**Vibrating knife cutting head for flatbed cutters**

**Who and why**
- For builders and refitters of flatbed cutters whose customers cut foam, board, carpet and gasket sheet.
- A drag knife tears thick soft sheet. They need a powered knife that drops into the tool holder they already have.

**Cutting**
- Stroke 5 mm; 500 N at mid-stroke; up to 5,000 strokes a minute.
- Cuts sheet up to 15 mm thick.
- Takes blades with a 6 x 1 mm shank, 36 mm long. Material twists the blade with up to 0.2 N m.
- Blade steers without limit; no lead may twist.
- Sheet held down with 6 to 13 N, also over 3 mm steps.
- Blade covered whenever the head is lifted.

**Fit to the cutter**
- Holder: bore 40 H7, grips the tool and is turned by the cutter, with two opposite driving slots 8 mm wide, 49 mm across and 16 mm deep.
- Fixed upright 5 mm pin, 25 mm beside and 28 mm in front of the holder's axis, height set by the cutter.
- Mounting depth adjustable over 40 mm.
- Body within 180 mm wide and 70 mm deep, leads excluded; at most 4 kg.
- Supply: 220 V three-phase variable-speed output, 400 W, with 5 V and a data line for speed feedback; 24 V fused at 1 A. No compressed air.

**Duty and service**
- Full shifts at up to 35 °C, in lint and dust.
- 2,000 h at 500 N and 3,000 strokes a minute before bearings or guides are replaced, with catalogue parts where they exist.
- Blade changed in 2 minutes with one hand tool, head still in the holder.
- Electrical bonding to EN 60204-1.

**Business**
- 300 a year.
- Works cost at most €700; dedicated tooling at most €5,000 in all.

# The design

**Force from a 5 mm stroke**

A 5 mm stroke means a crank throw of 2.5 mm, and 500 N at mid-stroke needs 500 x 0.0025 = 1.25 N m. A 60 mm, 400 W servo gives 1.27 N m rated and 3.81 N m peak. The blade pushes only on the down stroke, so the motor heats as if it gave about half of 1.25 N m, or 0.63 N m. That leaves room for friction. An 80 mm motor would be easier on itself, but it breaks the 70 mm depth limit. A 2:1 reduction would double the force but stop at 2,500 strokes a minute, since the motor tops out at 5,000 rpm. The ratio stays 1:1.

The crank can't sit on the motor shaft: such motors allow about 245 N of side load. It needs its own bearings, and from the outer bearing face to the housing's open face that takes 73 mm. With the 94 mm motor and its 30 mm shaft in line, the head would be 197 mm wide against 180. So I fold the motor back over the housing and join the shafts with a belt. Two 20-tooth, 5 mm pitch pulleys have a pitch radius of 15.9 mm, so rated belt pull is 1.27 / 0.0159 = 80 N. A stock 225 mm belt then sets the centres at (225 - 100) / 2 = 62.5 mm.

The crankshaft overhangs two 6201 bearings 26 mm apart. The rod is 49 mm from the outer one, so the inner one carries 500 x 49 / 26 = 942 N. With a 6.8 kN rating that is 376 million turns: 2,090 h at 3,000 rpm if always loaded, about 4,200 h with half of each turn loaded. Bending at the inner bearing is 500 x 23 / 170 = 68 MPa in a 12 mm journal. I choose 42CrMo4, hardened and ground.

The 35 mm rod leans 4 degrees and pushes the plunger sideways with 7% of the load. A steel half-disc of 22 mm radius outboard of the rod balances the rotating mass and part of the sliding mass. I estimate 42 N of shaking force left at 3,000 rpm. It grows with speed squared, to about 117 N at 5,000.

**A blade that turns under a motor that doesn't**

The cutter turns its holder. If the whole head turned too, the leads would wind up or need slip rings. Instead, the barrel turns with the holder, taking blade and foot with it, and a forked block on the housing rests against the cutter's pin. Since the cutter does the turning, the head needs no steering motor of its own, which the €700 could hardly carry.

The housing's right face is only 19 mm from the barrel's axis, so large bearings round the barrel don't fit there. I hang a fixed stainless neck under the housing and run two 6804 bearings on it, 37 mm apart, inside the barrel.

The plunger must turn with the barrel while the rod doesn't. Between them sits a swivel: a fork, and a matched pair of 8 x 22 x 7 angular contact bearings. A jam at peak motor torque gives 3.81 / 0.0025 = 1.5 kN at mid-stroke. Plain 608 bearings should see only about a quarter of their 1.37 kN static rating along the axis. The angular pair bears about 1.45 / 0.33 = 4.4 kN.

The plunger is a hardened hollow shaft, 12 x 6 mm, bought as bar. It slides in two sintered bronze bushes whose centres are 151 mm apart. Felt rings at their outer ends keep lint out, and oil holes closed by screws feed them. A bronze key in the barrel steers the plunger with 0.06 mm of play, which is about 0.7 degrees at the blade. I accept that, because the key has to slide freely 83 times a second.

**Holding the sheet and covering the blade**

A sprung cap slides on the barrel's nose and carries an acetal foot. The spring rate is 0.203 N/mm. It is pressed in 35.5 mm at rest and 58.5 mm with the cap home, so the spring pushes with 7.2 to 11.9 N. With the cap home the spring is 24.5 mm long, about 10 mm short of solid. EN 13906 asks for about 9 in a static spring, but 14 in one pressed at every lowering. That is missed: thinner wire in fewer coils has to be worked out before release. A nose 5 mm shorter would leave only 5.

With the cap out, the blade tip stays 6 mm inside the sole even at the bottom of its stroke. With the cap pushed home by 23 mm, it reaches 17 mm below the sole. The hole in the sole is 8 mm wide, for which EN ISO 13857 asks for 5 mm to the blade. A travel of 18 mm would still cut as deep but leave the tip 1 mm inside, and a fingertip gets further than that. As a hand can still push the foot up, the fitting instructions have the cutter stop the knife whenever it lifts.

A rivet in a closed slot keeps the cap on. For a blade change the cap twists 32 degrees up a ramp and over a sprung ball, then pulls off. One M4 set screw, reached through a window in the barrel, frees the blade.

The collar screws to the barrel at four heights, 15 mm apart, and carries the two driving lugs in long grooves.

**Made from stock, 300 a year**

A die-casting tool for the housing would use up the €5,000 several times over. A sand casting would still need nearly every face and bore machined. So the housing, plate and belt cover are milled from 6061, round parts are turned from bar, and the rear cover is laser cut. That asks for straight pockets with rounded corners. Both crank bearings sit in one plain bore, cut from one side, and a wave washer between them takes up the play. The barrel, rod and fork are 7075 for strength at low mass. The barrel is ground to 39.96 mm and comes to 40 g6 with its hard anodising.

**Heat, leads and earth**

Three 60 mm fans cool the head: two on the belt cover and one on the open crank case. They draw 3 x 0.08 = 0.24 A. The motor's power and encoder leads and the 24 V cable all end on fixed parts. Anodising insulates, so the housing has a sunk earth screw on a bare seat, and the motor is earthed through its own lead.

**Putting it together and getting back in**

The neck goes into the housing first, then its bearings and the barrel. Plunger, swivel and rod are built aside and lowered through the top. The crankshaft slides in from the left with its bearings already on. Its pin enters the big end by hand, so nothing is pressed inside the housing. Counterweight and crank screw follow from the open right side. Plate, motor, belt, covers and fans close it.

The motor pulley has no flanges, so a slack belt slides off it. But both left fans and the belt cover must come off first. I accept that for the cooling.

**Check against the brief**

- Stroke, force, speed: 5 mm and 5,000 a minute are met. At 3,000 a minute rated torque gives 508 N before friction, and short peaks cover the friction, within the torque limit set below, but the neck bearings come too near their limit to call it met. At 5,000, 400 W leave 400 / 524 = 0.76 N m continuous against 0.63 N m of heating load; full force at that speed is missed: it overloads the neck bearings, and is to be tested once they are changed.
- 15 mm sheet: met, 17 mm reach.
- Blade twist of 0.2 N m: 0.2 / 0.005 = 40 N on the key, or 1.3 MPa on its flank. Met for strength; its wear is still to be tested.
- Blade covered when lifted: met, by 6 mm where the 8 mm hole asks for 5. Its tolerance must not go above 8, where 20 is asked.
- Endless steering, no twisted leads: met.
- Foot force: 7.2 to 11.9 N from the spring, plus 0.6 N of cap and foot. The lower limit is met; 12.5 N is only 4% under the upper one, so the new spring's tolerance has to be worked out too. The spring reaches 7.2 + 6 x 0.203 = 8.4 N before the blade comes out. Steps of 3 mm: the sole's edge rises 3.6 mm; to be tested on carpet.
- Holder, pin and blade: met. Barrel 40 g6; lugs 7.9 mm wide, 48 across and 15 deep; 5.1 mm fork; slot for the 6 x 1 mm blade.
- Supplies: 400 W and 0.24 of 1 A are met. Whether the cutter's drive reads this encoder, holds the torque limit and stops at each lift is still to be asked of the buyer.
- Depth setting: met, 45 mm in steps of 15 mm.
- Size: met, 161 mm over the fan screws and 62 mm deep.
- Mass: the pieces add up to 3.7 kg, with the spring and bearings counted as solid; 0.3 kg is left for the leads. To be weighed.
- 2,000 h: the crank bearings reach about 4,200 h; wear of bushes and key is to be tested, and so are the neck and swivel bearings, which hardly turn under a pulsing load.
- Full shifts at 35 °C in lint: to be tested. One fan blows shop air into the crank case and two blow it over the belt, so I rely on sealed bearings.
- Blade change in 2 minutes: one hex key; time to be tested.
- EN 60204-1 bonding: to be measured, once the anodised plate and belt cover get bare seats too.
- €700 and €5,000: not costed; quotes are needed before release. Stock material, catalogue bearings and belt, and steering by the cutter serve them.

One weak spot remains. The neck bearings are a light series, and I would allow a quarter of their 2.3 kN static rating along the axis, about 580 N. At 3,000 rpm the working load and the estimated shaking force could add up to 542 N, only 7% less, which is too close to count as shown; at 5,000 rpm the two could add up to 617 N, past that limit. A 1.5 kN jam doesn't fit either, so the fitting instructions limit the drive to 1.4 N m, or 1.4 / 0.0025 = 560 N at mid-stroke. Near the ends of the stroke, or with the rotor's momentum behind the blade, even that can't cap the force. Before release, full force at either speed needs angular contact neck bearings of the same 20 x 32 x 7 size; their rating, seals and price have to be worked out.

The model that follows still has the light neck bearings.

design.py (build123d, millimetres) builds the pieces and their assembly, and ends with product, the parts list, where each made piece names the folder of its shop programs. Its other words: bodies: what moves as one, the first standing still; joins: how the copies of a body hold; joints: a tree, each at 0 in the pose drawn; stops: copies that meet at the end of a range; loops: pins that close a linkage; couples: gears, screws, belts and cables; springs: their two ends; cables: drawn only; order: each copy with the way it comes from, and how far; show: about six seconds of the product at work; stands: false if it is held, hung or bolted down; mounted: what a wall, door or bench holds; part_of: the larger machine; in_place: wound, tied or threaded where it sits; yearly: how many are made in a year; spec: the ratings, loads, sizes and flows of such a product; lead: screwed in along its way; aside: pushed off its place meanwhile; drives: what moves each axis; tools: tool points with their payload. Part 1 of 3:

FILE: design.py
"""Servo oscillating knife head with a plug-in barrel, for a flatbed cutter. The barrel's axis is z, the presser foot stands on z = 0."""

import math

from build123d import *


# Fits and threads
SEAT = 0.01  # interference of a pressed bearing ring
PRESS = 0.02
SLIP = 0.03
RUN = 0.04
BUSH_OVER = 0.04  # a bush is sold this much over its H7 seat
LEAD_IN = 0.5
PITCH = {3: 0.5, 4: 0.7, 5: 0.8, 6: 1, 8: 1.25}
FINE = 1  # pitch of the ring threads
CLEAR = {3: 3.4, 4: 4.5, 5: 5.5}
COUNTERBORE = {3: 6, 4: 7.6, 5: 9}
COUNTERSINK = 6.8  # for ISO 10642 M3
RUN_OUT = 2.5  # pitches of drilled hole under a blind thread

# Ball bearings: bore, outside, width
CRANK_BEARING = (12, 32, 10)  # 6201, at the crank and at the pulley
BIG_END_BEARING = (12, 28, 8)  # 6001
SWIVEL_BEARING = (8, 22, 7)  # 708A, angular contact, matched back to back: clamping their inner rings preloads them
NECK_BEARING = (20, 32, 7)  # 6804
GUIDE_BUSH = (12, 16, 20)  # sintered bronze
WRIST_BUSH, WRIST_BUSH_FITTED = (6, 8, 6), 6.02  # PTFE-lined; its bore once pressed in

# Axes
HOUSING_Z = 229
CRANK_UP = 82
BELT_CENTRES = 62.5
THROW = 2.5
ROD_L = 35
STEER = -10
CAP_TRAVEL = 23
CRANK_Z = HOUSING_Z + CRANK_UP
MOTOR_Z = CRANK_Z + BELT_CENTRES
WRIST_Z = CRANK_Z + THROW - ROD_L

MOTOR_S, MOTOR_L, MOTOR_FLANGE, MOTOR_CAP = 60, 94, 7, 23
MOTOR_PILOT, MOTOR_PILOT_L, MOTOR_PCD = 50, 3, 70
MOTOR_SHAFT, MOTOR_SHAFT_L = 14, 30
MOTOR_BOLT = MOTOR_PCD / 2 * math.sin(math.radians(45))
MOTOR_RELIEF = 19.5  # the corners are cut back to here, for the screws
POWER_OUTLET, ENCODER_OUTLET = (36, -6, 34.5), (79, 9, 34)
HOOD_RIBS = (50, 54, 62)

# Fans 60 x 25, holes on a 50 square, and their wire guards
FAN_S, FAN_T, FAN_PITCH, FAN_FLANGE, FAN_BORE, FAN_HUB, FAN_STRUT = 60, 25, 50, 4, 57, 31, 3
FAN_HOLES = [(a * FAN_PITCH / 2, b * FAN_PITCH / 2) for a in (-1, 1) for b in (-1, 1)]
FAN_DUCT = [(69, 0), (69, FAN_FLANGE), (63, 9), (63, 16), (69, FAN_T - FAN_FLANGE), (69, FAN_T)]  # it flares at both ends
FAN_THROAT, FAN_FLAT = [(FAN_BORE, 0), (FAN_BORE, 18), (63, FAN_T)], 28
LEFT_FANS = (4, 4 + FAN_S)  # above the crank
GUARD_WIRE, GUARD_RINGS = 1.4, (12, 26, 40, 54)

# Crank housing; origin on the barrel's axis, in the underside
DEPTH, HOUSING_W, HOUSING_H, HOUSING_RIGHT = 62, 62, 110, 19
HOUSING_LEFT = HOUSING_RIGHT - HOUSING_W
BOSS_D, BOSS_L = 48, 11  # pilot for the motor plate
BOSS_X = HOUSING_LEFT - BOSS_L
CRANK_BEARING_X, FLOAT, WEB_HOLE = -18, 0.2, 28  # one bore takes both main bearings; the inner one floats short of its shoulder
WAVE_RIMS, WAVE_T, WAVE_H = (26.4, 31.6), 0.4, 1.6  # it presses their outer rings apart
CRANK_SEAT_L = CRANK_BEARING_X + FLOAT - BOSS_X
CASE_W, CASE_H, CASE_R, CASE_Z, CASE_DEEP = 44, 51, 8, 80.5, 35.5  # crank case, open to the right fan
CASE_BAY_W, CASE_BAY_H = 54, 38  # it is wider between the fan screws
WELL_D, FLOOR = 32, 9.5  # the rod and plunger go in from the top
EYE_WAY, EYE_WAY_DEEP = (14, 36, 4), 7  # lets the rod's big eye through the top wall
BUSH_OIL_Z, BUSH_OIL_SCREW = 4.5, (4, 6)  # oil hole in the right face, to the back of the porous upper bush
CHAMBER_W, CHAMBER_H, CHAMBER_R, CHAMBER_DEEP = 54, 35, 9, 57  # swivel chamber, open to the rear
CHAMBER_AT = ((HOUSING_LEFT + HOUSING_RIGHT) / 2, 29.5)
REAR_W, REAR_H, REAR_R, REAR_T, REAR_PLAY = 58, 53, 5, 3, 0.8  # rear cover
REAR_SCREWS = [(a * 15, b * 22.5) for a in (-1, 1) for b in (-1, 1)]
VENT_X, VENT_PITCH, VENT_W, VENT_L, VENT_Z = -3, 7.5, 4.2, 38.5, 76.5
OVAL_W, OVAL_L, OVAL_Z = 9, 17, 46.5
FRONT_DEEP = 18  # vents and oval run out into the chambers
PLATE_SCREWS = [(a * 24.5, b * 22) for a in (-1, 1) for b in (-1, 1)]  # about the crank
PLATE_DOWEL = (0, -28)
RETAINER_PCD, RETAINER_T, RETAINER_BORE = 39, 3, 27
RETAINER_SCREWS = [(RETAINER_PCD / 2 * math.cos(math.radians(a)), RETAINER_PCD / 2 * math.sin(math.radians(a))) for a in range(45, 360, 90)]
NECK_DOWEL, NECK_DOWEL_HOLE = (-15, 0), 3.4
EARTH_AT, EARTH_W, EARTH_DEEP, EARTH_THREAD = (-22, 90), 10, 6, 7.5  # sunk earth screw at the rear; its seat is left bare
EARTH_WAY_W, EARTH_WAY_DEEP, EARTH_WAY_Z = 6.5, 7, EARTH_AT[1] + 5.5
THREAD_FAN, THREAD_PLATE, THREAD_BLOCK, THREAD_LID, DOWEL_DEEP = 10, 12, 7.6, 7, {3: 4.5, 4: 6}

# Motor plate, motor slider and belt cover; origin on the crank's axis (the slider's on the motor's), in the right face
PLATE_T, PLATE_STEP, PLATE_H, PLATE_BELOW = 20, 6, 126, 32
PLATE_TOP, PLATE_MID = PLATE_H - PLATE_BELOW, PLATE_H / 2 - PLATE_BELOW
PLATE_BORE_DEEP = 10  # counterbores
TAKE_UP, SLACK, MOTOR_SLOT = 1, 2.5, MOTOR_PILOT + 0.2  # the motor slides up and down by this
SLIDER_T, SLIDER_LOBE, SLIDER_TOP, SLIDER_BORE, SLIDER_PLAY, RECESS_DEEP = 7.5, 4, 22.5, 38, 0.25, 8
BELT_WAY_W, BELT_WAY_DEEP = 37, 6
TENSION_Y, TENSION_DEEP = 12, 12
TENSION_X = RECESS_DEEP - PLATE_T - SLIDER_T / 2
COVER_T, COVER_DEEP, COVER_WALL, COVER_AIR, COVER_R = 20, 10, 3, 52, 5.5
COVER_POCKET = (-6, 72)
WINDOW_H, WINDOW_PITCH, WINDOWS = 8.5, 16.7, 4
NICHE_H, NICHE_Z, NICHE_Y, NICHE_R = 13, 85.5, 21.5, 3.5  # room for the tips of the upper motor screws
DRAIN_W = 12
COVER_SCREWS = [(a * 17.5, PLATE_MID + b * 58.5) for a in (-1, 1) for b in (-1, 1)]
COVER_HEAD_DEEP, COVER_THREAD = 3.5, COVER_DEEP + 1
CLIP_SCREWS, CLIP_REACH = (-11, 11), 11
PLATE_X = HOUSING_LEFT - PLATE_T
MOTOR_X = HOUSING_LEFT - PLATE_STEP
COVER_X = PLATE_X - COVER_T

# Positioning block
BLOCK_T, BLOCK_L, BLOCK_H, BLOCK_UP, BLOCK_BEVEL = 11, 25, 12, 6.5, 0.8
FORK_SLOT, FORK_SLOT_X, FORK_SLOT_DEEP = 5.1, 6, 6
BLOCK_SCREWS, BLOCK_HEAD_DEEP = (11, 20), 5.5  # from the front

# Belt stage: HTD 5M, 20 teeth, belt 225 x 9, for up to 5000 strokes of 5 mm a minute; the belt slides off the motor pulley, which has no flanges
BELT_PITCH, BELT_W, BELT_TEETH, BELT_BACK, BELT_LAND = 5, 9, 45, 1.17, 0.57
BELT_TOOTH = [(0.58, 1.94), (1.07, 1.6), (1.44, 0.97), (1.8, 0)]
PULLEY_TEETH, PULLEY_HUB, PULLEY_HUB_L, PULLEY_RIM, PULLEY_RIM_T, PULLEY_FACE = 20, 27, 8, 36, 1.5, 11
PULLEY_R = PULLEY_TEETH * BELT_PITCH / (2 * math.pi)
PULLEY_X, KEY_X = -79.5, -69
BELT_X = PULLEY_X + PULLEY_HUB_L + PULLEY_RIM_T + PULLEY_FACE / 2
MOTOR_KEY, CRANK_KEY, WEIGHT_KEY = (5, 16, 3), (4, 16, 2.5), (3, 6, 1.8)  # DIN 6885: width, length, depth in the shaft

# Turned outlines are lists of (diameter, z, chamfer); a negative chamfer is a radius.
# Crankshaft, counterweight and rod; z along the crank from the barrel's axis, x toward the crank pin
CRANK_END, WEB_Z, PIN_END, PIN_D, PIN_SHOULDER = -79, -7, 11.2, 10, 15.5
CIRCLIP_GROOVE, GROOVE_W = 11.5, 1.1  # DIN 471 12 x 1
JOURNAL, PULLEY_SEAT, BIG_END = CRANK_BEARING[0] + SEAT, CRANK_BEARING[0] - PRESS, BIG_END_BEARING[2] / 2
PIN_JOURNAL = BIG_END_BEARING[0] - SEAT  # the big end slides on by hand, and the crank screw clamps it through the counterweight
CRANK_SHAFT = [(PULLEY_SEAT, CRANK_END, LEAD_IN), (PULLEY_SEAT, BOSS_X - GROOVE_W), (JOURNAL, BOSS_X), (JOURNAL, CRANK_BEARING_X),
               (16.5, CRANK_BEARING_X, 0.3), (16.5, -17), (22, -17, LEAD_IN), (22, WEB_Z)]
CRANK_GROOVES = [(CIRCLIP_GROOVE, x - GROOVE_W, x) for x in (BOSS_X, CRANK_BEARING_X)]
CRANK_PIN = [(PIN_SHOULDER, WEB_Z), (PIN_SHOULDER, -BIG_END, 0.3), (PIN_JOURNAL, -BIG_END), (PIN_JOURNAL, BIG_END - 0.2, 0.6),
             (PIN_D - PRESS, BIG_END - 0.2), (PIN_D - PRESS, PIN_END, LEAD_IN)]
PIN_GROOVES = [(CIRCLIP_GROOVE, -BIG_END, GROOVE_W - BIG_END)]
PIN_THREAD, PIN_MOUTH_D, PIN_MOUTH_DEEP = 9, CLEAR[4], 1.3  # the plain mouth gives the crank screw length to stretch
WEIGHT_R, WEIGHT_HUB_R, WEIGHT_T, WEIGHT_BOSS, WEIGHT_KEY_Z, WEIGHT_KEYWAY = 22, 9, 7, 2, 7.3, PIN_D / 2 + 1.4
# The crank washer bears on the counterweight and stays clear of the pin's end; its screw, class 12.9, is tightened to 5 N m
WASHER_D, WASHER_T, WASHER_SEAT, WASHER_SPIGOT_D, WASHER_SPIGOT_L = 15, 3.5, 1, PIN_D - 0.4, 1.5
CRANK_WASHER = ([(WASHER_SPIGOT_D, -WASHER_SPIGOT_L, 0.3), (WASHER_SPIGOT_D, 0), (WASHER_D, 0), (WASHER_D, WASHER_T, 0.3)],
                [(CLEAR[4], -WASHER_SPIGOT_L), (CLEAR[4], WASHER_SEAT), (COUNTERBORE[4], WASHER_SEAT), (COUNTERBORE[4], WASHER_T)])
CRANK_SPACER_L = CRANK_BEARING_X - BOSS_X - 2 * CRANK_BEARING[2]
CRANK_SPACER = [(16.5, 0, 0.3), (16.5, CRANK_SPACER_L, 0.3)], [(12.2, 0), (12.2, CRANK_SPACER_L)]
# The preload sleeve meets the 6201 outside its seal of 27.4; its web centres it on the spacer on the way in, and its spigot centres the wave washer
PRELOAD_L, PRELOAD_HOLLOW, PRELOAD_WEB, PRELOAD_BORE, PRELOAD_SPIGOT = CRANK_SPACER_L - WAVE_H, 27.8, 3, 17, WAVE_RIMS[0] - 0.2
PRELOAD_D = CRANK_BEARING[1] - 0.1
SLEEVE = ([(PRELOAD_D, 0, 0.2), (PRELOAD_D, PRELOAD_L, 0.3), (PRELOAD_SPIGOT, PRELOAD_L), (PRELOAD_SPIGOT, PRELOAD_L + 1, 0.2)],
          [(PRELOAD_HOLLOW, 0), (PRELOAD_HOLLOW, PRELOAD_L - PRELOAD_WEB), (PRELOAD_BORE, PRELOAD_L - PRELOAD_WEB), (PRELOAD_BORE, PRELOAD_L + 1)])
RETAINER = [(BOSS_D - 0.5, 0, 0.3), (BOSS_D - 0.5, RETAINER_T, 0.3)], [(RETAINER_BORE, 0), (RETAINER_BORE, RETAINER_T)]
ROD_T, BIG_EYE, SMALL_EYE, SMALL_EYE_UP, ROD_SHANK, ROD_BLEND, ROD_LIP = 10, 34, 16, 1, 11, 6, 25.5
WRIST_PIN = (WRIST_BUSH[0] - PRESS, 22)  # ground to 6 f7 for its bushes

# Swivel fork, ring and stud; the fork's z is from the wrist pin
FORK_D, FORK_TOP, FORK_BOTTOM, FORK_GAP, FORK_FLOOR, SWIVEL_TOP, SWIVEL_THREAD, SWIVEL_SHOULDER = 28, 7, -29.5, ROD_T + 1, -8, -10.5, 24, 18
FORK_FLATS = FORK_GAP + 2 * WRIST_BUSH[2]
SWIVEL_LOW = SWIVEL_TOP - 2 * SWIVEL_BEARING[2]
FORK = ([(FORK_D, FORK_BOTTOM, 0.3), (FORK_D, FORK_TOP, 3)],
        [(SWIVEL_THREAD, FORK_BOTTOM, 0.3), (SWIVEL_THREAD, SWIVEL_LOW - 0.3), (SWIVEL_BEARING[1], SWIVEL_LOW - 0.3, 0.4), (SWIVEL_BEARING[1], SWIVEL_TOP),
         (SWIVEL_SHOULDER, SWIVEL_TOP), (SWIVEL_SHOULDER, FORK_FLOOR + 0.5)])
FORK_RELIEF = [(SWIVEL_THREAD + 0.3, SWIVEL_LOW - 1.8, SWIVEL_LOW - 0.3)]
RING_H, RING_SLOT, RING_SLOT_DEEP = SWIVEL_LOW - FORK_BOTTOM, 2.5, 1.2
RING_NOSE = SWIVEL_BEARING[1] - 0.6
RING = [(SWIVEL_THREAD, 0, 0.6), (SWIVEL_THREAD, RING_H - 1, 0.6), (RING_NOSE, RING_H - 1), (RING_NOSE, RING_H)], [(SWIVEL_SHOULDER, 0), (SWIVEL_SHOULDER, RING_H)]
STUD_HEAD, STUD_SPIGOT, STUD_L, STUD_SOCKET, STUD_SOCKET_DEEP = 2.5, 3, 29, 4, 3.5
STUD_PILOT = 2 * SWIVEL_BEARING[2] + STUD_SPIGOT  # the plain shank passes both bearings and centres the plunger
STUD = [(8, -STUD_L, 0.8), (8, -STUD_PILOT - 2), (8 - SEAT, -STUD_PILOT), (8 - SEAT, 0), (11.4, 0), (11.4, STUD_HEAD, 0.3)]
STUD_RELIEF = [(6.3, -STUD_PILOT - 2, -STUD_PILOT)]

# Plunger, blade holder, clip and blade; z from the top of each
PLUNGER_D, PLUNGER_BORE, PLUNGER_L, PLUNGER_THREAD = GUIDE_BUSH[0] - RUN, 6, 200, 18  # hollow shaft 12 x 6
STUD_SEAT = STUD_SPIGOT + 1.5  # plain 8 H7 counterbore above the thread, deeper than the stud's shank reaches
PLUNGER = [(PLUNGER_D, -PLUNGER_L, LEAD_IN), (PLUNGER_D, 0, 0.3)], [(PLUNGER_BORE, -PLUNGER_L), (PLUNGER_BORE, 0)]
KEYWAY_W, KEYWAY_L, KEYWAY_DEEP = 4, 33, 2
SPIGOT_D, SPIGOT_L, SOCKET_L, CROSS_PIN, CROSS_PIN_UP = 7, 10, 12, (3, 12), 5
HOLDER_D, HOLDER_L, HOLDER_FLAT, CLAMP_UP = 15, 20, 6, 5.5
HOLDER = [(HOLDER_D, -HOLDER_L, LEAD_IN), (HOLDER_D, 0, 0.3), (SPIGOT_D - PRESS, 0), (SPIGOT_D - PRESS, SPIGOT_L, LEAD_IN)]
CLIP_D, CLIP_L, CLIP_HOLE = 6.5, 17, 4.1
CLIP = [(CLIP_D - 0.05, -CLIP_L, 0.3), (CLIP_D - 0.05, 0, 0.3)]
BLADE_W, BLADE_T, BLADE_L, BLADE_SEAT, BLADE_EDGE, BLADE_BEVEL = 6, 1, 36, 13, 21, 1.9  # 6 x 1 oscillating blade
PLUNGER_Z = WRIST_Z + SWIVEL_LOW
HOLDER_Z = PLUNGER_Z - PLUNGER_L
CLIP_Z = HOLDER_Z - HOLDER_L + CLIP_L

# Felt wipers at the outer ends of both guide bushes
WIPER_D, WIPER_T, WIPER_BORE, WIPER_LIP, MOUTH_D = 20, 3, 10.6, 1, 16.5  # the plunger squeezes the felt by 15%

# Neck; z from the housing's underside
NECK_FLANGE, NECK_FLANGE_T, NECK_SPIGOT, NECK_THREAD, NECK_BORE, NECK_TOP, NECK_END = 36, 4.5, 24.5, 24, 13, 14, -63
NECK_WIPER_Z = NECK_TOP - WIPER_LIP - WIPER_T
NECK_BUSH_Z = NECK_WIPER_Z - WIPER_LIP - GUIDE_BUSH[2]
NECK_SHOULDER, NECK_SPACER_L, RELIEF_W = -14, 30, 1.5
NECK_PRELOAD = 0.1  # the outer spacer is longer than the inner by the bearings' end play, faced to suit for 200 N of preload
NECK_LOW = NECK_SHOULDER - 2 * NECK_BEARING[2] - NECK_SPACER_L
NECK_LOWER = [(NECK_BEARING[0], NECK_END, 0.6), (NECK_BEARING[0], NECK_SHOULDER), (23.5, NECK_SHOULDER, 0.3), (23.5, -NECK_FLANGE_T), (NECK_FLANGE, -NECK_FLANGE_T, 0.3), (NECK_FLANGE, 0, 0.3)]
NECK_UPPER = [(NECK_SPIGOT - SLIP, 0), (NECK_SPIGOT - SLIP, FLOOR - RELIEF_W), (NECK_THREAD, FLOOR - RELIEF_W), (NECK_THREAD, NECK_TOP, 0.6)]
NECK_INSIDE = [(NECK_BORE, NECK_END), (NECK_BORE, NECK_BUSH_Z), (GUIDE_BUSH[1], NECK_BUSH_Z), (GUIDE_BUSH[1], NECK_BUSH_Z + GUIDE_BUSH[2] - LEAD_IN),
               (MOUTH_D, NECK_BUSH_Z + GUIDE_BUSH[2]), (MOUTH_D, NECK_TOP, 0.3)]
NECK_WIPER_GROOVE = [(WIPER_D, NECK_WIPER_Z, NECK_WIPER_Z + WIPER_T)]
NECK_RELIEFS = [(NECK_BEARING[0] - 1.4, NECK_LOW, NECK_LOW + RELIEF_W), (NECK_THREAD - 1.4, FLOOR - RELIEF_W, FLOOR)]
NUT_H, NUT_SLOT, NUT_SLOT_DEEP = 4.5, 3, 1.2  # ring nuts, tightened to 20 N m with a tube spanner
UPPER_NUT = [(30, 0, 0.3), (30, NUT_H, 0.3)], [(NECK_THREAD, 0, 0.3), (NECK_THREAD, NUT_H, 0.3)]
LOWER_NUT = [(23.5, 0), (23.5, 0.5), (27, 0.5, 0.3), (27, NUT_H, 0.3)], [(NECK_BEARING[0], 0, 0.3), (NECK_BEARING[0], NUT_H, 0.3)]  # its nose meets the inner ring only

# Barrel; z from its top. It is 40 g6 after anodising, for the host's 40 H7 tool holder.
BARREL_Z = HOUSING_Z - 5
BARREL_D, BARREL_L, NOSE_D, NOSE_END, TIP_D, TIP_END = 39.96, 124.5, 32.9, -181.5, 27, -195
BARREL_SEAT = HOUSING_Z + NECK_LOW - NECK_PRELOAD / 2 - BARREL_Z
TAPER, TAPER_L = 0.5, 2  # leads the barrel into the holder
SPRING_PILOT, SPRING_PILOT_L = 36, 1.5  # centres the spring's end coil on the shoulder, and its face stops the cap
SPRING_PILOT_Z = -BARREL_L - SPRING_PILOT_L
BUSH_TOP, OIL_ROOM, OIL_ROOM_Z = -137, 28, -83
WIPER_Z = BUSH_TOP - GUIDE_BUSH[2] - WIPER_LIP - WIPER_T
BARREL_NOSE = [(TIP_D, TIP_END, 0.8), (TIP_D, NOSE_END), (NOSE_D, NOSE_END, LEAD_IN), (NOSE_D, SPRING_PILOT_Z), (SPRING_PILOT, SPRING_PILOT_Z, LEAD_IN),
               (SPRING_PILOT, -BARREL_L), (BARREL_D - 2 * TAPER, -BARREL_L), (BARREL_D, TAPER_L - BARREL_L)]
BARREL_TOP = [(BARREL_D, 0, LEAD_IN)]
BARREL_LOWER_BORE = [(MOUTH_D, TIP_END, LEAD_IN), (MOUTH_D, BUSH_TOP - GUIDE_BUSH[2]), (GUIDE_BUSH[1], BUSH_TOP - GUIDE_BUSH[2] + LEAD_IN), (GUIDE_BUSH[1], BUSH_TOP), (NECK_BORE, BUSH_TOP)]
BARREL_UPPER_BORE = [(NECK_BORE, OIL_ROOM_Z), (OIL_ROOM, OIL_ROOM_Z), (OIL_ROOM, BARREL_SEAT), (NECK_BEARING[1], BARREL_SEAT), (NECK_BEARING[1], 0, LEAD_IN)]
WIPER_GROOVE = [(WIPER_D, WIPER_Z, WIPER_Z + WIPER_T)]
LOCK_Z, LOCK_ANGLES, OIL_Z, OIL_FLOOR = -30, (45, 135, 225, 315), -41, 29.4
LOCK_L, LOCK_TIP, LOCK_TIP_R = 5, 1, 14.6  # ISO 4027 cone points wedge the outer spacer and the lower bearing down on the barrel's shoulder
COLLAR_ROWS = [-5 - 15 * k for k in range(4)]
COLLAR_ANGLES = [side + a for side in (0, 180) for a in (-22, 22)]
LUG_W, LUG_BACK, LUG_GROOVE_L = 8, 18, 75
LUG_FLOOR = LUG_BACK - 0.1  # the lugs slide clear of their grooves' floors when the collar's height is set
GUIDE_Z, GUIDE_L, GUIDE_W, GUIDE_T, GUIDE_FLOOR, GUIDE_PILOT, GUIDE_SCREWS = -104, 38, 9, 4, 12.7, (24, 6), (-15, 15)  # guide key
GUIDE_PLAY, GUIDE_PILOT_L, GUIDE_TONGUE_L, GUIDE_TONGUE_W = 0.2, 6.4, 2.1, KEYWAY_W - 2 * SLIP
KEYWAY_Z = BARREL_Z + GUIDE_Z + THROW - PLUNGER_Z
# Bayonet of the cap: its rivet runs in a closed slot, whose lower end stops it. A twist of 0.3 N m takes the rivet up a ramp, against the spring
# and over a sprung ball, into the entry slot
RIVET_Z, RIVET_D, RIVET_HEAD, RIVET_SLOT, RIVET_FLOOR, RIVET_R = 48.5, 4, 5, 5.2, 13.6, 14.3  # the rivet's end passes clear over the catch's rim
CATCH_ANGLE, TWIST, RAMP_RISE, RAMP_W, RAMP_SHORT = 90, 32, 5, 5.5, 1.1
GUIDE_SLOT_ANGLE, ENTRY_ANGLE = CATCH_ANGLE - TWIST / 2, CATCH_ANGLE + TWIST / 2
STOP_Z = RIVET_Z - RIVET_HEAD / 2 - BARREL_Z
RIVET_SLOTS = [(GUIDE_SLOT_ANGLE, STOP_Z, STOP_Z + CAP_TRAVEL + RIVET_HEAD + 0.5), (ENTRY_ANGLE, NOSE_END - RIVET_SLOT, STOP_Z + RAMP_RISE + RIVET_HEAD + 0.5)]  # angle, from, to
RAMP_RUN = (RIVET_R + NOSE_D / 2) * math.sin(math.radians(TWIST / 2))
RAMP_L, RAMP_SLOPE = math.hypot(RAMP_RUN, RAMP_RISE) - 2 * RAMP_SHORT + RAMP_W, math.degrees(math.atan2(RAMP_RISE, RAMP_RUN))
CATCH_D, CATCH_OVER, CATCH_L, CATCH_RIM, CATCH_BALL, CATCH_LIFT = 6, 0.05, 7, 6.5, 5, 1.5
CATCH_COUNTERBORE, CATCH_FLOOR, CATCH_Z = CATCH_RIM + 0.1, RIVET_FLOOR - 1, RIVET_Z + RAMP_RISE / 2 - BARREL_Z
CLAMP_WINDOW = 5.5
CLAMP_Z = HOLDER_Z - HOLDER_L + CLAMP_UP - BARREL_Z
PIN_ACCESS_D, PIN_ACCESS_Z = 4, HOLDER_Z + CROSS_PIN_UP - BARREL_Z

# Spacers between the neck bearings
SPACER_Z, OUTER_SPACER_D, OUTER_SPACER_L = BARREL_SEAT + NECK_BEARING[2], 31.9, NECK_SPACER_L + NECK_PRELOAD
INNER_SPACER_Z = SPACER_Z + NECK_PRELOAD / 2
INNER_SPACER = [(22.5, 0, 0.2), (22.5, NECK_SPACER_L, 0.2)], [(20.2, 0), (20.2, NECK_SPACER_L)]
OUTER_SPACER = [(OUTER_SPACER_D, 0, 0.3), (OUTER_SPACER_D, OUTER_SPACER_L, 0.3)], [(23, 0, 2.5), (23, OUTER_SPACER_L, 2.5)]  # the chamfers clear the seals
LOCK_FLOOR = 2 * LOCK_TIP_R - LOCK_TIP  # the groove's lower flank rises to here at 45 degrees, under the cone points
LOCK_FLANK = [(OUTER_SPACER_D, LOCK_Z - SPACER_Z - (OUTER_SPACER_D - LOCK_FLOOR) / 2), (LOCK_FLOOR, LOCK_Z - SPACER_Z)]
SPACER_GROOVES = [(OIL_FLOOR, OIL_Z - SPACER_Z - 3.2, OIL_Z - SPACER_Z + 3.2), (LOCK_FLOOR, LOCK_Z - SPACER_Z, LOCK_Z - SPACER_Z + 2.5)]
OIL_WAY = 3  # from the oil screw through both spacers and the neck to the plunger, which takes the oil down to key and bush
NECK_OIL_Z = BARREL_Z + OIL_Z - HOUSING_Z
NECK_OIL_GROOVE = [(NECK_BEARING[0] - 1, NECK_OIL_Z - 2, NECK_OIL_Z + 2)]

# Collar and lugs
COLLAR_D, COLLAR_H, COLLAR_BORE, COLLAR_SPOT = 47, 10, 40, 22.4
COLLAR_RECESS, LUG_HEAD = 44, 1.5  # each lug hangs in this recess by its head; its screw only keeps it there
COLLAR = [(COLLAR_D, -COLLAR_H, LEAD_IN), (COLLAR_D, 0, LEAD_IN)], [(COLLAR_BORE, -COLLAR_H, 0.3), (COLLAR_BORE, -LUG_HEAD), (COLLAR_RECESS, -LUG_HEAD), (COLLAR_RECESS, 0)]
LUG_T, LUG_L, LUG_FOOT, LUG_FOOT_H = 3.4, 25, 6, 4.5
LUG_WAIST, LUG_WAIST_END = 2.6, -COLLAR_H - 0.05  # where it lies in the collar

# Presser cap, foot and spring; the cap's z is from its seat on the foot
FOOT_H, CAP_D, CAP_L, SLEEVE_D, SLEEVE_L, CAP_BORE = 17, 39.7, 35, SPRING_PILOT, 23, 33  # cap and foot pass through the 40 H7 holder
CAP_THREAD, CAP_SPIGOT, CAP_THROAT, FOOT_SOLE, FOOT_HOLE, FOOT_R = 34, 7, 29, 4, 8, 2
FOOT_FLAT, FOOT_SLOPE = 20, 20  # a shallow cone round the flat sole rides over steps of 3 mm
FOOT_RISE = (CAP_D - FOOT_FLAT) / 2 * math.tan(math.radians(FOOT_SLOPE))
CAP = ([(CAP_THREAD, -CAP_SPIGOT, 0.6), (CAP_THREAD, 0), (CAP_D, 0, 0.3), (CAP_D, CAP_L, 0.3), (SLEEVE_D, CAP_L), (SLEEVE_D, CAP_L + SLEEVE_L, 0.3)],
       [(CAP_THROAT, -CAP_SPIGOT), (CAP_THROAT, 2), (CAP_BORE, 2), (CAP_BORE, CAP_L + SLEEVE_L, 0.3)])
CAP_RELIEF = [(CAP_THREAD - 1.4, -RELIEF_W, 0)]
CAP_RIBS = [(CAP_D - 0.6, 5.2 + 3 * k, 5.8 + 3 * k) for k in range(7)]
FOOT = ([(FOOT_FLAT, 0), (CAP_D, FOOT_RISE, -FOOT_R), (CAP_D, FOOT_H, 0.3)],
        [(FOOT_HOLE, 0), (FOOT_HOLE, FOOT_SOLE), (CAP_THROAT, FOOT_SOLE), (CAP_THROAT, 8), (CAP_THREAD, 8), (CAP_THREAD, FOOT_H, 0.3)])
FOOT_RELIEF = [(CAP_THREAD + 0.3, 8, 8 + RELIEF_W)]
RIVET_L, RIVET_END, RIVET_CONE = 5.4, 4, 30  # pressed in from inside up to its head, whose cone meets the catch's ball at 30 degrees
RIVET_HEAD_L = math.sqrt(CAP_BORE ** 2 - RIVET_HEAD ** 2) / 2 - RIVET_R
RIVET = [(RIVET_END, 0), (RIVET_HEAD, (RIVET_HEAD - RIVET_END) / 2 * math.tan(math.radians(RIVET_CONE))), (RIVET_HEAD, RIVET_HEAD_L),
         (RIVET_D + SLIP, RIVET_HEAD_L), (RIVET_D + SLIP, RIVET_L, 0.3)]
SPRING_D, SPRING_WIRE, SPRING_COILS, SPRING_FREE = 39.6, 1.6, 6, 83  # 7 to 12 N; the cap stops on the barrel before the coils close
SPRING_Z = FOOT_H + CAP_L
SPRING_L = BARREL_Z - BARREL_L - SPRING_Z

# Leads and plugs
LEAD_D, TWIN_D = 6, 2.4
GX_L, GX_AT, GX_LEAN = 39, (-19.5, 24, 59), 38
GX_RING, GX_RING_Z, GX_RING_L, GX_KNURLS, GX_KNURL_LEAN = 19, 12, 7, 24, 30
POWER_PLUG_AT, POWER_PLUG_S, POWER_PLUG_L = (-125, 2, 271), 14, 15
ENCODER_PLUG_AT, ENCODER_PLUG_S, ENCODER_PLUG_L = (-135, 22, 294), 15, 26
PLUG_TURN = 64
SPLITTER_AT, SPLITTER_L, SPLITTER_W, SPLITTER_H = (-44, 5, 407.5), 16, 17, 8
SOCKETS, SOCKET_DEEP, FAN_LEAD_PLUG = (-5.2, 0, 5.2), 4, (7, 4.5, 5.8)
TERMINAL_T, TERMINAL_L, TERMINAL_AXIS = 0.75, 17, 1.65  # M4 ring terminal
LOCK_WASHER = (4.1, 7.6, 0.9)  # DIN 127 M4

UP = (Align.CENTER, Align.CENTER, Align.MIN)
DOWN = (Align.CENTER, Align.CENTER, Align.MAX)
X, Y, Z = Vector(1, 0, 0), Vector(0, 1, 0), Vector(0, 0, 1)


def facing(point, normal, x_dir=None):
    """A place whose z points along normal."""
    return Plane(origin=point, x_dir=x_dir, z_dir=normal).location


def radial(angle, r, z):
    """A place on a round piece, looking outward, with its x along the piece's axis."""
    out = X.rotate(Axis.Z, angle)
    return facing(out * r + Z * z, out, Z)


def half_section(outside, inside=()):
    """The section to revolve, from an outer and an inner outline that both run upward."""
    ends = [] if inside and inside[-1][1] == outside[-1][1] else [(0, outside[-1][1])] + [(0, (inside or outside[:1])[-1][1])]
    points = [*outside, *ends, *inside[::-1]]
    with BuildSketch(Plane.XZ) as section:
        Polygon(*[(p[0] / 2, p[1]) for p in points], align=None)
        for d, z, size in (p for p in points if len(p) == 3):
            corner = section.vertices().sort_by_distance((d / 2, z, 0))[0]
            chamfer(corner, size) if size > 0 else fillet(corner, -size)
    return section.sketch


def grooves(rows, inside=False):
    """The section of turned grooves (floor diameter, from, to)."""
    with BuildSketch(Plane.XZ) as section:
        for d, z0, z1 in rows:
            with Locations((d / 2, z0)):
                Rectangle(3, z1 - z0, align=(Align.MAX if inside else Align.MIN, Align.MIN))
    return section.sketch


def hole(d, depth, lead_in=0):
    """A hole down from each current place."""
    Cylinder(d / 2, depth, align=DOWN, mode=Mode.SUBTRACT)
    if lead_in:
        Cone(d / 2, d / 2 + lead_in, lead_in, align=DOWN, mode=Mode.SUBTRACT)


def tapped(size, depth):
    """A blind thread down from each current place."""
    hole(size, depth)
    hole(size - PITCH[size], depth + RUN_OUT * PITCH[size])


# Made pieces


def make_crank_housing():
    with BuildPart() as housing:
        with Locations((HOUSING_LEFT, 0, 0)):
            Box(HOUSING_W, DEPTH, HOUSING_H, align=(Align.MIN, Align.CENTER, Align.MIN))
        with BuildSketch(Plane.YZ.offset(HOUSING_LEFT)), Locations((0, CRANK_UP)):
            Circle((BOSS_D - SLIP) / 2)
        extrude(amount=-BOSS_L)
        chamfer(housing.faces().sort_by(Axis.X)[0].edges(), LEAD_IN)
        with Locations(facing((BOSS_X, 0, CRANK_UP), -X)):  # both main bearings in one bore
            hole(CRANK_BEARING[1], CRANK_SEAT_L, LEAD_IN)
            hole(WEB_HOLE, -BOSS_X)
        with BuildSketch(Plane.YZ.offset(HOUSING_RIGHT)):
            with Locations((0, CASE_Z)):
                RectangleRounded(CASE_W, CASE_H, CASE_R)
            with Locations((0, CRANK_UP)):
                RectangleRounded(CASE_BAY_W, CASE_BAY_H, CASE_R)
        extrude(amount=-CASE_DEEP, mode=Mode.SUBTRACT)
        with Locations((0, 0, HOUSING_H)):
            hole(WELL_D, HOUSING_H - FLOOR, LEAD_IN)
        with BuildSketch(Plane.XY.offset(HOUSING_H)):
            RectangleRounded(*EYE_WAY)
        extrude(amount=-EYE_WAY_DEEP, mode=Mode.SUBTRACT)
        with Locations(radial(0, HOUSING_RIGHT, BUSH_OIL_Z)):
            hole(BUSH_OIL_SCREW[0], HOUSING_RIGHT)
        with Locations(facing((0, 0, 0), -Z)):
            hole(NECK_SPIGOT, FLOOR, LEAD_IN)
        with Locations(facing((*NECK_DOWEL, 0), -Z)):
            hole(3 - PRESS, DOWEL_DEEP[3])
            hole(2.8, DOWEL_DEEP[3] + 1)
        rear = Plane.XZ.offset(-DEPTH / 2)
        with BuildSketch(rear), Locations(CHAMBER_AT):
            RectangleRounded(CHAMBER_W, CHAMBER_H, CHAMBER_R)
        extrude(amount=CHAMBER_DEEP, mode=Mode.SUBTRACT)
        with BuildSketch(rear), Locations(CHAMBER_AT):
            RectangleRounded(REAR_W + REAR_PLAY, REAR_H + REAR_PLAY, REAR_R)
        extrude(amount=REAR_T, mode=Mode.SUBTRACT)
        for width, deep, z in ((EARTH_W, EARTH_DEEP, EARTH_AT[1] - EARTH_W / 2), (EARTH_WAY_W, EARTH_WAY_DEEP, EARTH_WAY_Z)):
            with BuildSketch(rear), Locations((EARTH_AT[0], HOUSING_H)):
                SlotOverall(2 * (HOUSING_H - z), width, rotation=90)
            extrude(amount=deep, mode=Mode.SUBTRACT)
        with Locations(facing((EARTH_AT[0], DEPTH / 2 - EARTH_DEEP, EARTH_AT[1]), Y)):
            tapped(4, EARTH_THREAD)
        with BuildSketch(Plane.XZ.offset(DEPTH / 2)):
            with Locations((VENT_X, VENT_Z)), GridLocations(VENT_PITCH, 0, 3, 1):
                SlotOverall(VENT_L, VENT_W, rotation=90)
            with Locations((VENT_X, OVAL_Z)):
                SlotOverall(OVAL_L, OVAL_W, rotation=90)
        extrude(amount=-FRONT_DEEP, mode=Mode.SUBTRACT)
        with Locations(*[facing((HOUSING_RIGHT, y, CRANK_UP + z), X) for y, z in FAN_HOLES]):
            tapped(3, THREAD_FAN)
        with Locations(*[facing((HOUSING_RIGHT, y - DEPTH / 2, BLOCK_UP), X) for y in BLOCK_SCREWS]):
            tapped(4, THREAD_BLOCK)
        with Locations(*[facing((HOUSING_LEFT, y, CRANK_UP + z), -X) for y, z in PLATE_SCREWS]):
            tapped(5, THREAD_PLATE)
        with Locations(facing((HOUSING_LEFT, PLATE_DOWEL[0], CRANK_UP + PLATE_DOWEL[1]), -X)):
            hole(4 - PRESS, DOWEL_DEEP[4])
            hole(3.8, DOWEL_DEEP[4] + 1)
        with Locations(*[facing((BOSS_X, y, CRANK_UP + z), -X) for y, z in RETAINER_SCREWS]):
            tapped(3, THREAD_LID)
        with Locations(*[facing((CHAMBER_AT[0] + x, DEPTH / 2 - REAR_T, CHAMBER_AT[1] + z), Y) for x, z in REAR_SCREWS]):
            tapped(3, THREAD_LID)
    return housing.part


def make_rear_cover():
    with BuildPart() as cover:
        with BuildSketch():
            RectangleRounded(REAR_W, REAR_H, REAR_R)
        extrude(amount=REAR_T)
        with Locations(*[(x, y, REAR_T) for x, y in REAR_SCREWS]):
            hole(CLEAR[3], REAR_T, (COUNTERSINK - CLEAR[3]) / 2)
    return cover.part


def slider_outline(play=0, up=0, down=0):
    """The motor slider about the motor's axis; with play and travel, the recess that guides it."""
    r = SLIDER_LOBE + play
    half = MOTOR_BOLT + r
    with BuildSketch() as outline:
        with Locations((0, (SLIDER_TOP + up - half - down) / 2)):
            Rectangle(2 * half, SLIDER_TOP + up + half + down)
        fillet(outline.vertices().group_by(Axis.Y)[0], r)
        with Locations((-MOTOR_BOLT, up + MOTOR_BOLT - 5), (MOTOR_BOLT, up + MOTOR_BOLT - 5)):
            SlotCenterToCenter(10, 2 * r, rotation=90)
        fillet([v for v in outline.vertices() if abs(v.Y - SLIDER_TOP - up) < 0.01 and abs(v.X) < MOTOR_BOLT], 2)
    return outline.sketch


def make_motor_plate():
    left = Plane.YZ.offset(-PLATE_T)
    with BuildPart() as plate:
        with Locations((0, 0, -PLATE_BELOW)):
            Box(PLATE_T, DEPTH, PLATE_H, align=(Align.MAX, Align.CENTER, Align.MIN))
        with Locations((0, 0, HOUSING_H - CRANK_UP)):  # the motor's seat
            Box(PLATE_STEP, DEPTH, PLATE_H, align=(Align.MAX, Align.CENTER, Align.MIN), mode=Mode.SUBTRACT)
        with Locations(facing((0, 0, 0), X)):
            hole(BOSS_D, PLATE_T, LEAD_IN)
        with BuildSketch(left), Locations((0, BELT_CENTRES + (TAKE_UP - SLACK) / 2)):
            SlotCenterToCenter(TAKE_UP + SLACK, MOTOR_SLOT, rotation=90)
            with GridLocations(2 * MOTOR_BOLT, 2 * MOTOR_BOLT, 2, 2):
                SlotCenterToCenter(TAKE_UP + SLACK, CLEAR[5], rotation=90)
        extrude(amount=PLATE_T, mode=Mode.SUBTRACT)
        with BuildSketch(left), Locations((0, BELT_CENTRES)):
            add(slider_outline(SLIDER_PLAY, TAKE_UP, SLACK))
        extrude(amount=RECESS_DEEP, mode=Mode.SUBTRACT)
        with BuildSketch(left):
            Rectangle(BELT_WAY_W, BELT_CENTRES, align=(Align.CENTER, Align.MIN))
        extrude(amount=BELT_WAY_DEEP, mode=Mode.SUBTRACT)
        with Locations(*[facing((-PLATE_T, y, z), -X) for y, z in PLATE_SCREWS]):
            hole(CLEAR[5], PLATE_T)
            hole(COUNTERBORE[5], PLATE_BORE_DEEP)
        with Locations(facing((0, *PLATE_DOWEL), X)):
            hole(4 + PRESS, PLATE_T)
        with Locations(*[facing((-PLATE_T, y, z), -X) for y, z in COVER_SCREWS]):
            tapped(3, THREAD_FAN)
        with Locations((TENSION_X, -TENSION_Y, PLATE_TOP), (TENSION_X, TENSION_Y, PLATE_TOP)):
            hole(CLEAR[4], TENSION_DEEP)
    return plate.part


def make_motor_slider():
    with BuildPart() as slider:
        with BuildSketch():
            add(slider_outline())
            Circle(SLIDER_BORE / 2, mode=Mode.SUBTRACT)
            Rectangle(SLIDER_BORE, MOTOR_S, align=(Align.CENTER, Align.MAX), mode=Mode.SUBTRACT)  # open below, for the belt
        extrude(amount=SLIDER_T)
        with Locations((0, 0, SLIDER_T)), GridLocations(2 * MOTOR_BOLT, 2 * MOTOR_BOLT, 2, 2):
            hole(5, SLIDER_T)
        with Locations(*[facing((x, SLIDER_TOP, SLIDER_T / 2), Y) for x in (-TENSION_Y, TENSION_Y)]):
            hole(4, TENSION_DEEP)
    return slider.part


def make_belt_cover():
    with BuildPart() as cover:
        with Locations((0, 0, -PLATE_BELOW)):
            Box(COVER_T, DEPTH, PLATE_H, align=(Align.MAX, Align.CENTER, Align.MIN))
        with BuildSketch(Plane.YZ):
            with Locations((0, sum(COVER_POCKET) / 2)):
                RectangleRounded(DEPTH - 2 * COVER_WALL, COVER_POCKET[1] - COVER_POCKET[0], COVER_R)
            with Locations((0, PLATE_MID)), GridLocations(0, WINDOW_PITCH, 1, WINDOWS):
                Rectangle(DEPTH, WINDOW_H)
            with Locations((-NICHE_Y - 10, NICHE_Z), (NICHE_Y + 10, NICHE_Z)):
                RectangleRounded(20, NICHE_H, NICHE_R)
            Rectangle(DRAIN_W, PLATE_BELOW, align=(Align.CENTER, Align.MAX))
        extrude(amount=-COVER_DEEP, mode=Mode.SUBTRACT)
        with Locations(*[facing((-COVER_T, 0, z), -X) for z in LEFT_FANS]):
            hole(COVER_AIR, COVER_T)
        with Locations(*[facing((-COVER_T, y, fan + z), -X) for fan in LEFT_FANS for y, z in FAN_HOLES]):
            tapped(3, COVER_THREAD)
        with Locations(*[facing((-COVER_T, y, z), -X) for y, z in COVER_SCREWS]):
            hole(CLEAR[3], COVER_T)
            hole(COUNTERBORE[3], COVER_HEAD_DEEP)
        with Locations(*[(-COVER_T / 2, y, PLATE_TOP) for y in CLIP_SCREWS]):
            hole(4, 10)
    return cover.part


def make_positioning_block():
    with BuildPart() as block:
        with BuildSketch(Plane.XY.offset(-BLOCK_H / 2)) as outline:
            Rectangle(BLOCK_T, BLOCK_L, align=(Align.MIN, Align.MIN))
            with Locations((FORK_SLOT_X, 0)):
                SlotOverall(2 * FORK_SLOT_DEEP, FORK_SLOT, rotation=90, mode=Mode.SUBTRACT)
            chamfer(outline.vertices().group_by(Axis.Y)[0], BLOCK_BEVEL)
        extrude(amount=BLOCK_H)
        with Locations(*[facing((BLOCK_T, y, 0), X) for y in BLOCK_SCREWS]):
            hole(CLEAR[4], BLOCK_T)
            hole(COUNTERBORE[4], BLOCK_HEAD_DEEP)
    return block.part


def keyway(key):
    """Sinks the seat of a parallel key from each current place."""
    width, length, depth = key
    Box(length - width, width, depth, align=DOWN, mode=Mode.SUBTRACT)
    with GridLocations(length - width, 0, 2, 1):
        hole(width, depth)


def make_crankshaft():
    with BuildPart() as pin:
        revolve(half_section(CRANK_PIN), Axis.Z)
        revolve(grooves(PIN_GROOVES), Axis.Z, mode=Mode.SUBTRACT)
        with Locations((0, 0, PIN_END)):
            tapped(4, PIN_THREAD)
            hole(PIN_MOUTH_D, PIN_MOUTH_DEEP)
        with Locations(radial(0, PIN_D / 2, WEIGHT_KEY_Z)):
            keyway(WEIGHT_KEY)
    with BuildPart() as shaft:
        revolve(half_section(CRANK_SHAFT), Axis.Z)
        revolve(grooves(CRANK_GROOVES), Axis.Z, mode=Mode.SUBTRACT)
        with Locations(radial(0, CRANK_BEARING[0] / 2, KEY_X)):
            keyway(CRANK_KEY)
        with Locations((THROW, 0, 0)):
            add(pin.part)
    return shaft.part


def make_counterweight():
    """Origin on the crank pin, at the big end's inner ring."""
    with BuildPart() as weight:
        with BuildSketch(Plane.XY.offset(WEIGHT_BOSS)) as outline:
            with Locations((-THROW, 0)):
                Circle(WEIGHT_R)
                Rectangle(WEIGHT_R, 2 * WEIGHT_R, align=(Align.MIN, Align.CENTER), mode=Mode.SUBTRACT)
            Circle(WEIGHT_HUB_R)
            fillet([v for v in outline.vertices() if abs(v.X + THROW) < 0.01], 3.5)
        extrude(amount=WEIGHT_T)
        Cylinder(PIN_SHOULDER / 2, WEIGHT_BOSS, align=UP)
        with Locations(facing((0, 0, 0), -Z)):
            hole(PIN_D, WEIGHT_BOSS + WEIGHT_T, 0.3)
        Box(WEIGHT_KEYWAY, WEIGHT_KEY[0], WEIGHT_BOSS + WEIGHT_T, align=(Align.MIN, Align.CENTER, Align.MIN), mode=Mode.SUBTRACT)
    return weight.part


def make_crank_washer():
    """Origin in the face that bears on the counterweight."""
    with BuildPart() as washer:
        revolve(half_section(*CRANK_WASHER), Axis.Z)
    return washer.part


def make_crank_spacer():
    with BuildPart() as spacer:
        revolve(half_section(*CRANK_SPACER), Axis.Z)
    return spacer.part


def make_preload_sleeve():
    with BuildPart() as sleeve:
        revolve(half_section(*SLEEVE), Axis.Z)
    return sleeve.part


def make_bearing_retainer():
    with BuildPart() as retainer:
        revolve(half_section(*RETAINER), Axis.Z)
        with Locations(*[(x, y, RETAINER_T) for x, y in RETAINER_SCREWS]):
            hole(CLEAR[3], RETAINER_T, (COUNTERSINK - CLEAR[3]) / 2)
    return retainer.part


def make_connecting_rod():
    with BuildPart() as rod:
        with BuildSketch(Plane.XY.offset(-ROD_T / 2)) as outline:
            Circle(BIG_EYE / 2)
            Rectangle(ROD_L, ROD_SHANK, align=(Align.MAX, Align.CENTER))
            with Locations((SMALL_EYE_UP - ROD_L, 0)):
                Circle(SMALL_EYE / 2)
            fillet([v for v in outline.vertices() if abs(abs(v.Y) - ROD_SHANK / 2) < 0.01], ROD_BLEND)
        extrude(amount=ROD_T)
        with Locations((0, 0, ROD_T / 2)):
            hole(BIG_END_BEARING[1] - SEAT, ROD_T / 2 + BIG_END, LEAD_IN)
            hole(ROD_LIP, ROD_T)
        with Locations((-ROD_L, 0, ROD_T / 2)):
            hole(WRIST_BUSH[0], ROD_T, 0.3)
        with Locations(facing((-ROD_L, SMALL_EYE / 2, 0), Y)):
            hole(4, SMALL_EYE / 2)
    return rod.part


def make_wrist_pin():
    d, length = WRIST_PIN
    with BuildPart() as pin:
        revolve(half_section([(d, 0, LEAD_IN), (d, length, LEAD_IN)]), Axis.Z)
    return pin.part


def make_swivel_fork():
    with BuildPart() as fork:
        revolve(half_section(*FORK), Axis.Z)
        revolve(grooves(FORK_RELIEF, inside=True), Axis.Z, mode=Mode.SUBTRACT)
        with BuildSketch(Plane.XY.offset(FORK_FLOOR)):
            Rectangle(2 * FORK_D, FORK_D)
            Rectangle(FORK_FLATS, FORK_D, mode=Mode.SUBTRACT)
            Rectangle(FORK_GAP, FORK_D)
        extrude(amount=FORK_TOP - FORK_FLOOR, mode=Mode.SUBTRACT)
        with Locations(facing((FORK_FLATS / 2, 0, 0), X)):
            hole(WRIST_BUSH[1], FORK_FLATS)
    return fork.part


def make_swivel_ring():
    with BuildPart() as ring:
        revolve(half_section(*RING), Axis.Z)
        Box(SWIVEL_THREAD, RING_SLOT, RING_SLOT_DEEP, align=UP, mode=Mode.SUBTRACT)  # for a face spanner
    return ring.part

def make_swivel_stud():
    with BuildPart() as stud:
        revolve(half_section(STUD), Axis.Z)
        revolve(grooves(STUD_RELIEF), Axis.Z, mode=Mode.SUBTRACT)
        with BuildSketch(Plane.XY.offset(STUD_HEAD)):
            RegularPolygon(STUD_SOCKET / 2, 6, major_radius=False)
        extrude(amount=-STUD_SOCKET_DEEP, mode=Mode.SUBTRACT)
        with Locations((0, 0, STUD_HEAD)):
            hole(STUD_SOCKET, STUD_SOCKET_DEEP + 1)
    return stud.part


def make_plunger():
    with BuildPart() as plunger:
        revolve(half_section(*PLUNGER), Axis.Z)
        hole(SWIVEL_BEARING[0], STUD_SEAT, 0.3)
        hole(8, PLUNGER_THREAD)
        hole(6.8, PLUNGER_THREAD + 4)
        with Locations(facing((0, 0, -PLUNGER_L), -Z)):
            hole(SPIGOT_D, SOCKET_L, 0.3)
        with Locations(radial(90, GUIDE_BUSH[0] / 2, KEYWAY_Z)):
            keyway((KEYWAY_W, KEYWAY_L, KEYWAY_DEEP))
        with Locations(radial(0, PLUNGER_D / 2, CROSS_PIN_UP - PLUNGER_L)):
            hole(CROSS_PIN[0], PLUNGER_D)
    return plunger.part


def make_blade_holder():
    with BuildPart() as holder:
        revolve(half_section(HOLDER), Axis.Z)
        with Locations(facing((0, 0, -HOLDER_L), -Z)):
            hole(CLIP_D, CLIP_L, 0.3)
        with Locations((0, HOLDER_FLAT, 0)):  # room for the cap's catch
            Box(HOLDER_D, 2, HOLDER_L, align=(Align.CENTER, Align.MIN, Align.MAX), mode=Mode.SUBTRACT)
        with Locations(radial(-90, HOLDER_D / 2, CLAMP_UP - HOLDER_L)):
            hole(4, HOLDER_D / 2)
        with Locations(radial(0, SPIGOT_D / 2, CROSS_PIN_UP)):
            hole(CROSS_PIN[0], SPIGOT_D)
    return holder.part


def make_blade_clip():
    with BuildPart() as clip:
        revolve(half_section(CLIP), Axis.Z)
        with Locations((0, 0, -CLIP_L)):
            Box(CLIP_D, BLADE_T, BLADE_SEAT, align=UP, mode=Mode.SUBTRACT)
        with Locations(radial(-90, CLIP_D / 2, CLAMP_UP - CLIP_L)):  # the screw passes one leaf, clocks the clip and presses the blade on the other
            hole(CLIP_HOLE, CLIP_D / 2)
    return clip.part


def make_neck():
    with BuildPart() as neck:
        revolve(half_section(NECK_LOWER + NECK_UPPER, NECK_INSIDE), Axis.Z)
        revolve(grooves(NECK_RELIEFS + NECK_OIL_GROOVE), Axis.Z, mode=Mode.SUBTRACT)
        revolve(grooves(NECK_WIPER_GROOVE, inside=True), Axis.Z, mode=Mode.SUBTRACT)
        with Locations(radial(0, NECK_SPIGOT / 2, BUSH_OIL_Z)):
            hole(OIL_WAY, NECK_SPIGOT / 2)
        with Locations(radial(90, NECK_BEARING[0] / 2, NECK_OIL_Z)):
            hole(OIL_WAY, NECK_BEARING[0])
        with Locations(NECK_DOWEL):
            hole(NECK_DOWEL_HOLE, NECK_FLANGE_T)
    return neck.part


def neck_nut(outline):
    """A ring nut that bears on z = 0, with four slots in its other face."""
    with BuildPart() as nut:
        revolve(half_section(*outline), Axis.Z)
        with Locations((0, 0, NUT_H)), PolarLocations(0, 2, 0, 180):
            Box(WELL_D, NUT_SLOT, NUT_SLOT_DEEP, align=DOWN, mode=Mode.SUBTRACT)
    return nut.part


def make_upper_neck_nut():
    return neck_nut(UPPER_NUT)


def make_lower_neck_nut():
    return neck_nut(LOWER_NUT)


def make_inner_spacer():
    with BuildPart() as spacer:
        revolve(half_section(*INNER_SPACER), Axis.Z)
        with Locations(radial(0, NECK_BEARING[1] / 2, OIL_Z - INNER_SPACER_Z)):
            hole(OIL_WAY, NECK_BEARING[1])
    return spacer.part


def make_outer_spacer():
    with BuildPart() as spacer:
        revolve(half_section(*OUTER_SPACER), Axis.Z)
        revolve(grooves(SPACER_GROOVES), Axis.Z, mode=Mode.SUBTRACT)
        revolve(half_section([LOCK_FLANK[0], (OUTER_SPACER_D, LOCK_FLANK[1][1])], LOCK_FLANK[1:]), Axis.Z, mode=Mode.SUBTRACT)
        with Locations(radial(0, NECK_BEARING[1] / 2, OIL_Z - SPACER_Z)):
            hole(OIL_WAY, NECK_BEARING[1])
    return spacer.part


def make_barrel():
    r = BARREL_D / 2
    with BuildPart() as barrel:
        revolve(half_section(BARREL_NOSE + BARREL_TOP, BARREL_LOWER_BORE + BARREL_UPPER_BORE), Axis.Z)
        revolve(grooves(WIPER_GROOVE, inside=True), Axis.Z, mode=Mode.SUBTRACT)
        with BuildSketch(*[Plane(radial(a, LUG_FLOOR, 0)) for a in (0, 180)]):
            SlotOverall(2 * LUG_GROOVE_L, LUG_W)
        with BuildSketch(Plane(radial(90, GUIDE_FLOOR, GUIDE_Z))):
            SlotOverall(GUIDE_L + GUIDE_PLAY, GUIDE_W + GUIDE_PLAY)
        for angle, start, end in RIVET_SLOTS:
            with BuildSketch(Plane(radial(angle, RIVET_FLOOR, (start + end) / 2))):
                SlotOverall(end - start, RIVET_SLOT)
        with BuildSketch(Plane(radial(CATCH_ANGLE, RIVET_FLOOR, CATCH_Z))):
            SlotOverall(RAMP_L, RAMP_W, rotation=RAMP_SLOPE - 90)
        with BuildSketch(Plane(radial(-90, 5, CLAMP_Z - THROW))):
            SlotCenterToCenter(2 * THROW, CLAMP_WINDOW)
        extrude(amount=r, mode=Mode.SUBTRACT)
        with BuildSketch(Plane(radial(90, GUIDE_FLOOR, GUIDE_Z))):
            SlotOverall(*GUIDE_PILOT)
        extrude(amount=-GUIDE_FLOOR, mode=Mode.SUBTRACT)
        with Locations(*[radial(90, GUIDE_FLOOR, GUIDE_Z + z) for z in GUIDE_SCREWS]):
            hole(3, GUIDE_FLOOR)
        with Locations(radial(CATCH_ANGLE, r, CATCH_Z)):
            hole(CATCH_D, r)
            hole(CATCH_COUNTERBORE, r - CATCH_FLOOR)
        with Locations(radial(0, r, PIN_ACCESS_Z)):
            hole(PIN_ACCESS_D, BARREL_D)
        with Locations(*[radial(a, r, z) for a in COLLAR_ANGLES for z in COLLAR_ROWS]):
            hole(3, 8)
        with Locations(*[radial(a, r, LOCK_Z) for a in LOCK_ANGLES]):
            hole(4, 8)
        with Locations(radial(-90, r, OIL_Z)):
            hole(6, 8)
    return barrel.part


def make_collar():
    with BuildPart() as collar:
        revolve(half_section(*COLLAR), Axis.Z)
        Box(2 * (LUG_BACK + LUG_WAIST), LUG_W, COLLAR_H, align=DOWN, mode=Mode.SUBTRACT)
        with Locations(*[radial(a, COLLAR_D / 2, COLLAR_ROWS[0]) for a in (0, 180, *COLLAR_ANGLES)]):
            hole(CLEAR[3], 6)
            hole(COUNTERBORE[3], COLLAR_D / 2 - COLLAR_SPOT)
    return collar.part


def make_lug():
    """Origin at the top of the face that lies in the barrel's groove."""
    with BuildPart() as lug:
        with BuildSketch(Plane.XZ):
            Polygon((0, 0), (0, -LUG_L), (LUG_FOOT, -LUG_L), (LUG_FOOT, LUG_FOOT_H - LUG_L), (LUG_T, LUG_FOOT_H - LUG_L), (LUG_T, 0), align=None)
            with Locations((LUG_WAIST, LUG_WAIST_END)):
                Rectangle(LUG_T, -LUG_WAIST_END - LUG_HEAD, align=(Align.MIN, Align.MIN), mode=Mode.SUBTRACT)
        extrude(amount=(LUG_W - 0.1) / 2, both=True)
        with Locations(facing((LUG_T, 0, COLLAR_ROWS[0]), X)):
            hole(3, LUG_T)
    return lug.part


def make_guide_key():
    """Origin under its head; the tongue points down."""
    pilot = [size - SLIP for size in GUIDE_PILOT]
    with BuildPart() as key:
        with BuildSketch():
            SlotOverall(GUIDE_L, GUIDE_W)
            with Locations(*[(x, 0) for x in GUIDE_SCREWS]):
                Circle(CLEAR[3] / 2, mode=Mode.SUBTRACT)
        extrude(amount=GUIDE_T)
        with BuildSketch():
            SlotOverall(*pilot)
        extrude(amount=-GUIDE_PILOT_L)
        with BuildSketch(Plane.XY.offset(-GUIDE_PILOT_L)):
            SlotOverall(*pilot)
            Rectangle(GUIDE_L, GUIDE_TONGUE_W, mode=Mode.INTERSECT)
        extrude(amount=-GUIDE_TONGUE_L)
    return key.part


def make_wiper():
    with BuildPart() as wiper:
        with BuildSketch():
            Circle(WIPER_D / 2)
            Circle(WIPER_BORE / 2, mode=Mode.SUBTRACT)
        extrude(amount=WIPER_T)
    return wiper.part


def make_presser_cap():
    with BuildPart() as cap:
        revolve(half_section(*CAP), Axis.Z)
        revolve(grooves(CAP_RELIEF + CAP_RIBS), Axis.Z, mode=Mode.SUBTRACT)
        with Locations(radial(GUIDE_SLOT_ANGLE, CAP_D / 2, RIVET_Z - FOOT_H)):
            hole(RIVET_D, 6)
    return cap.part
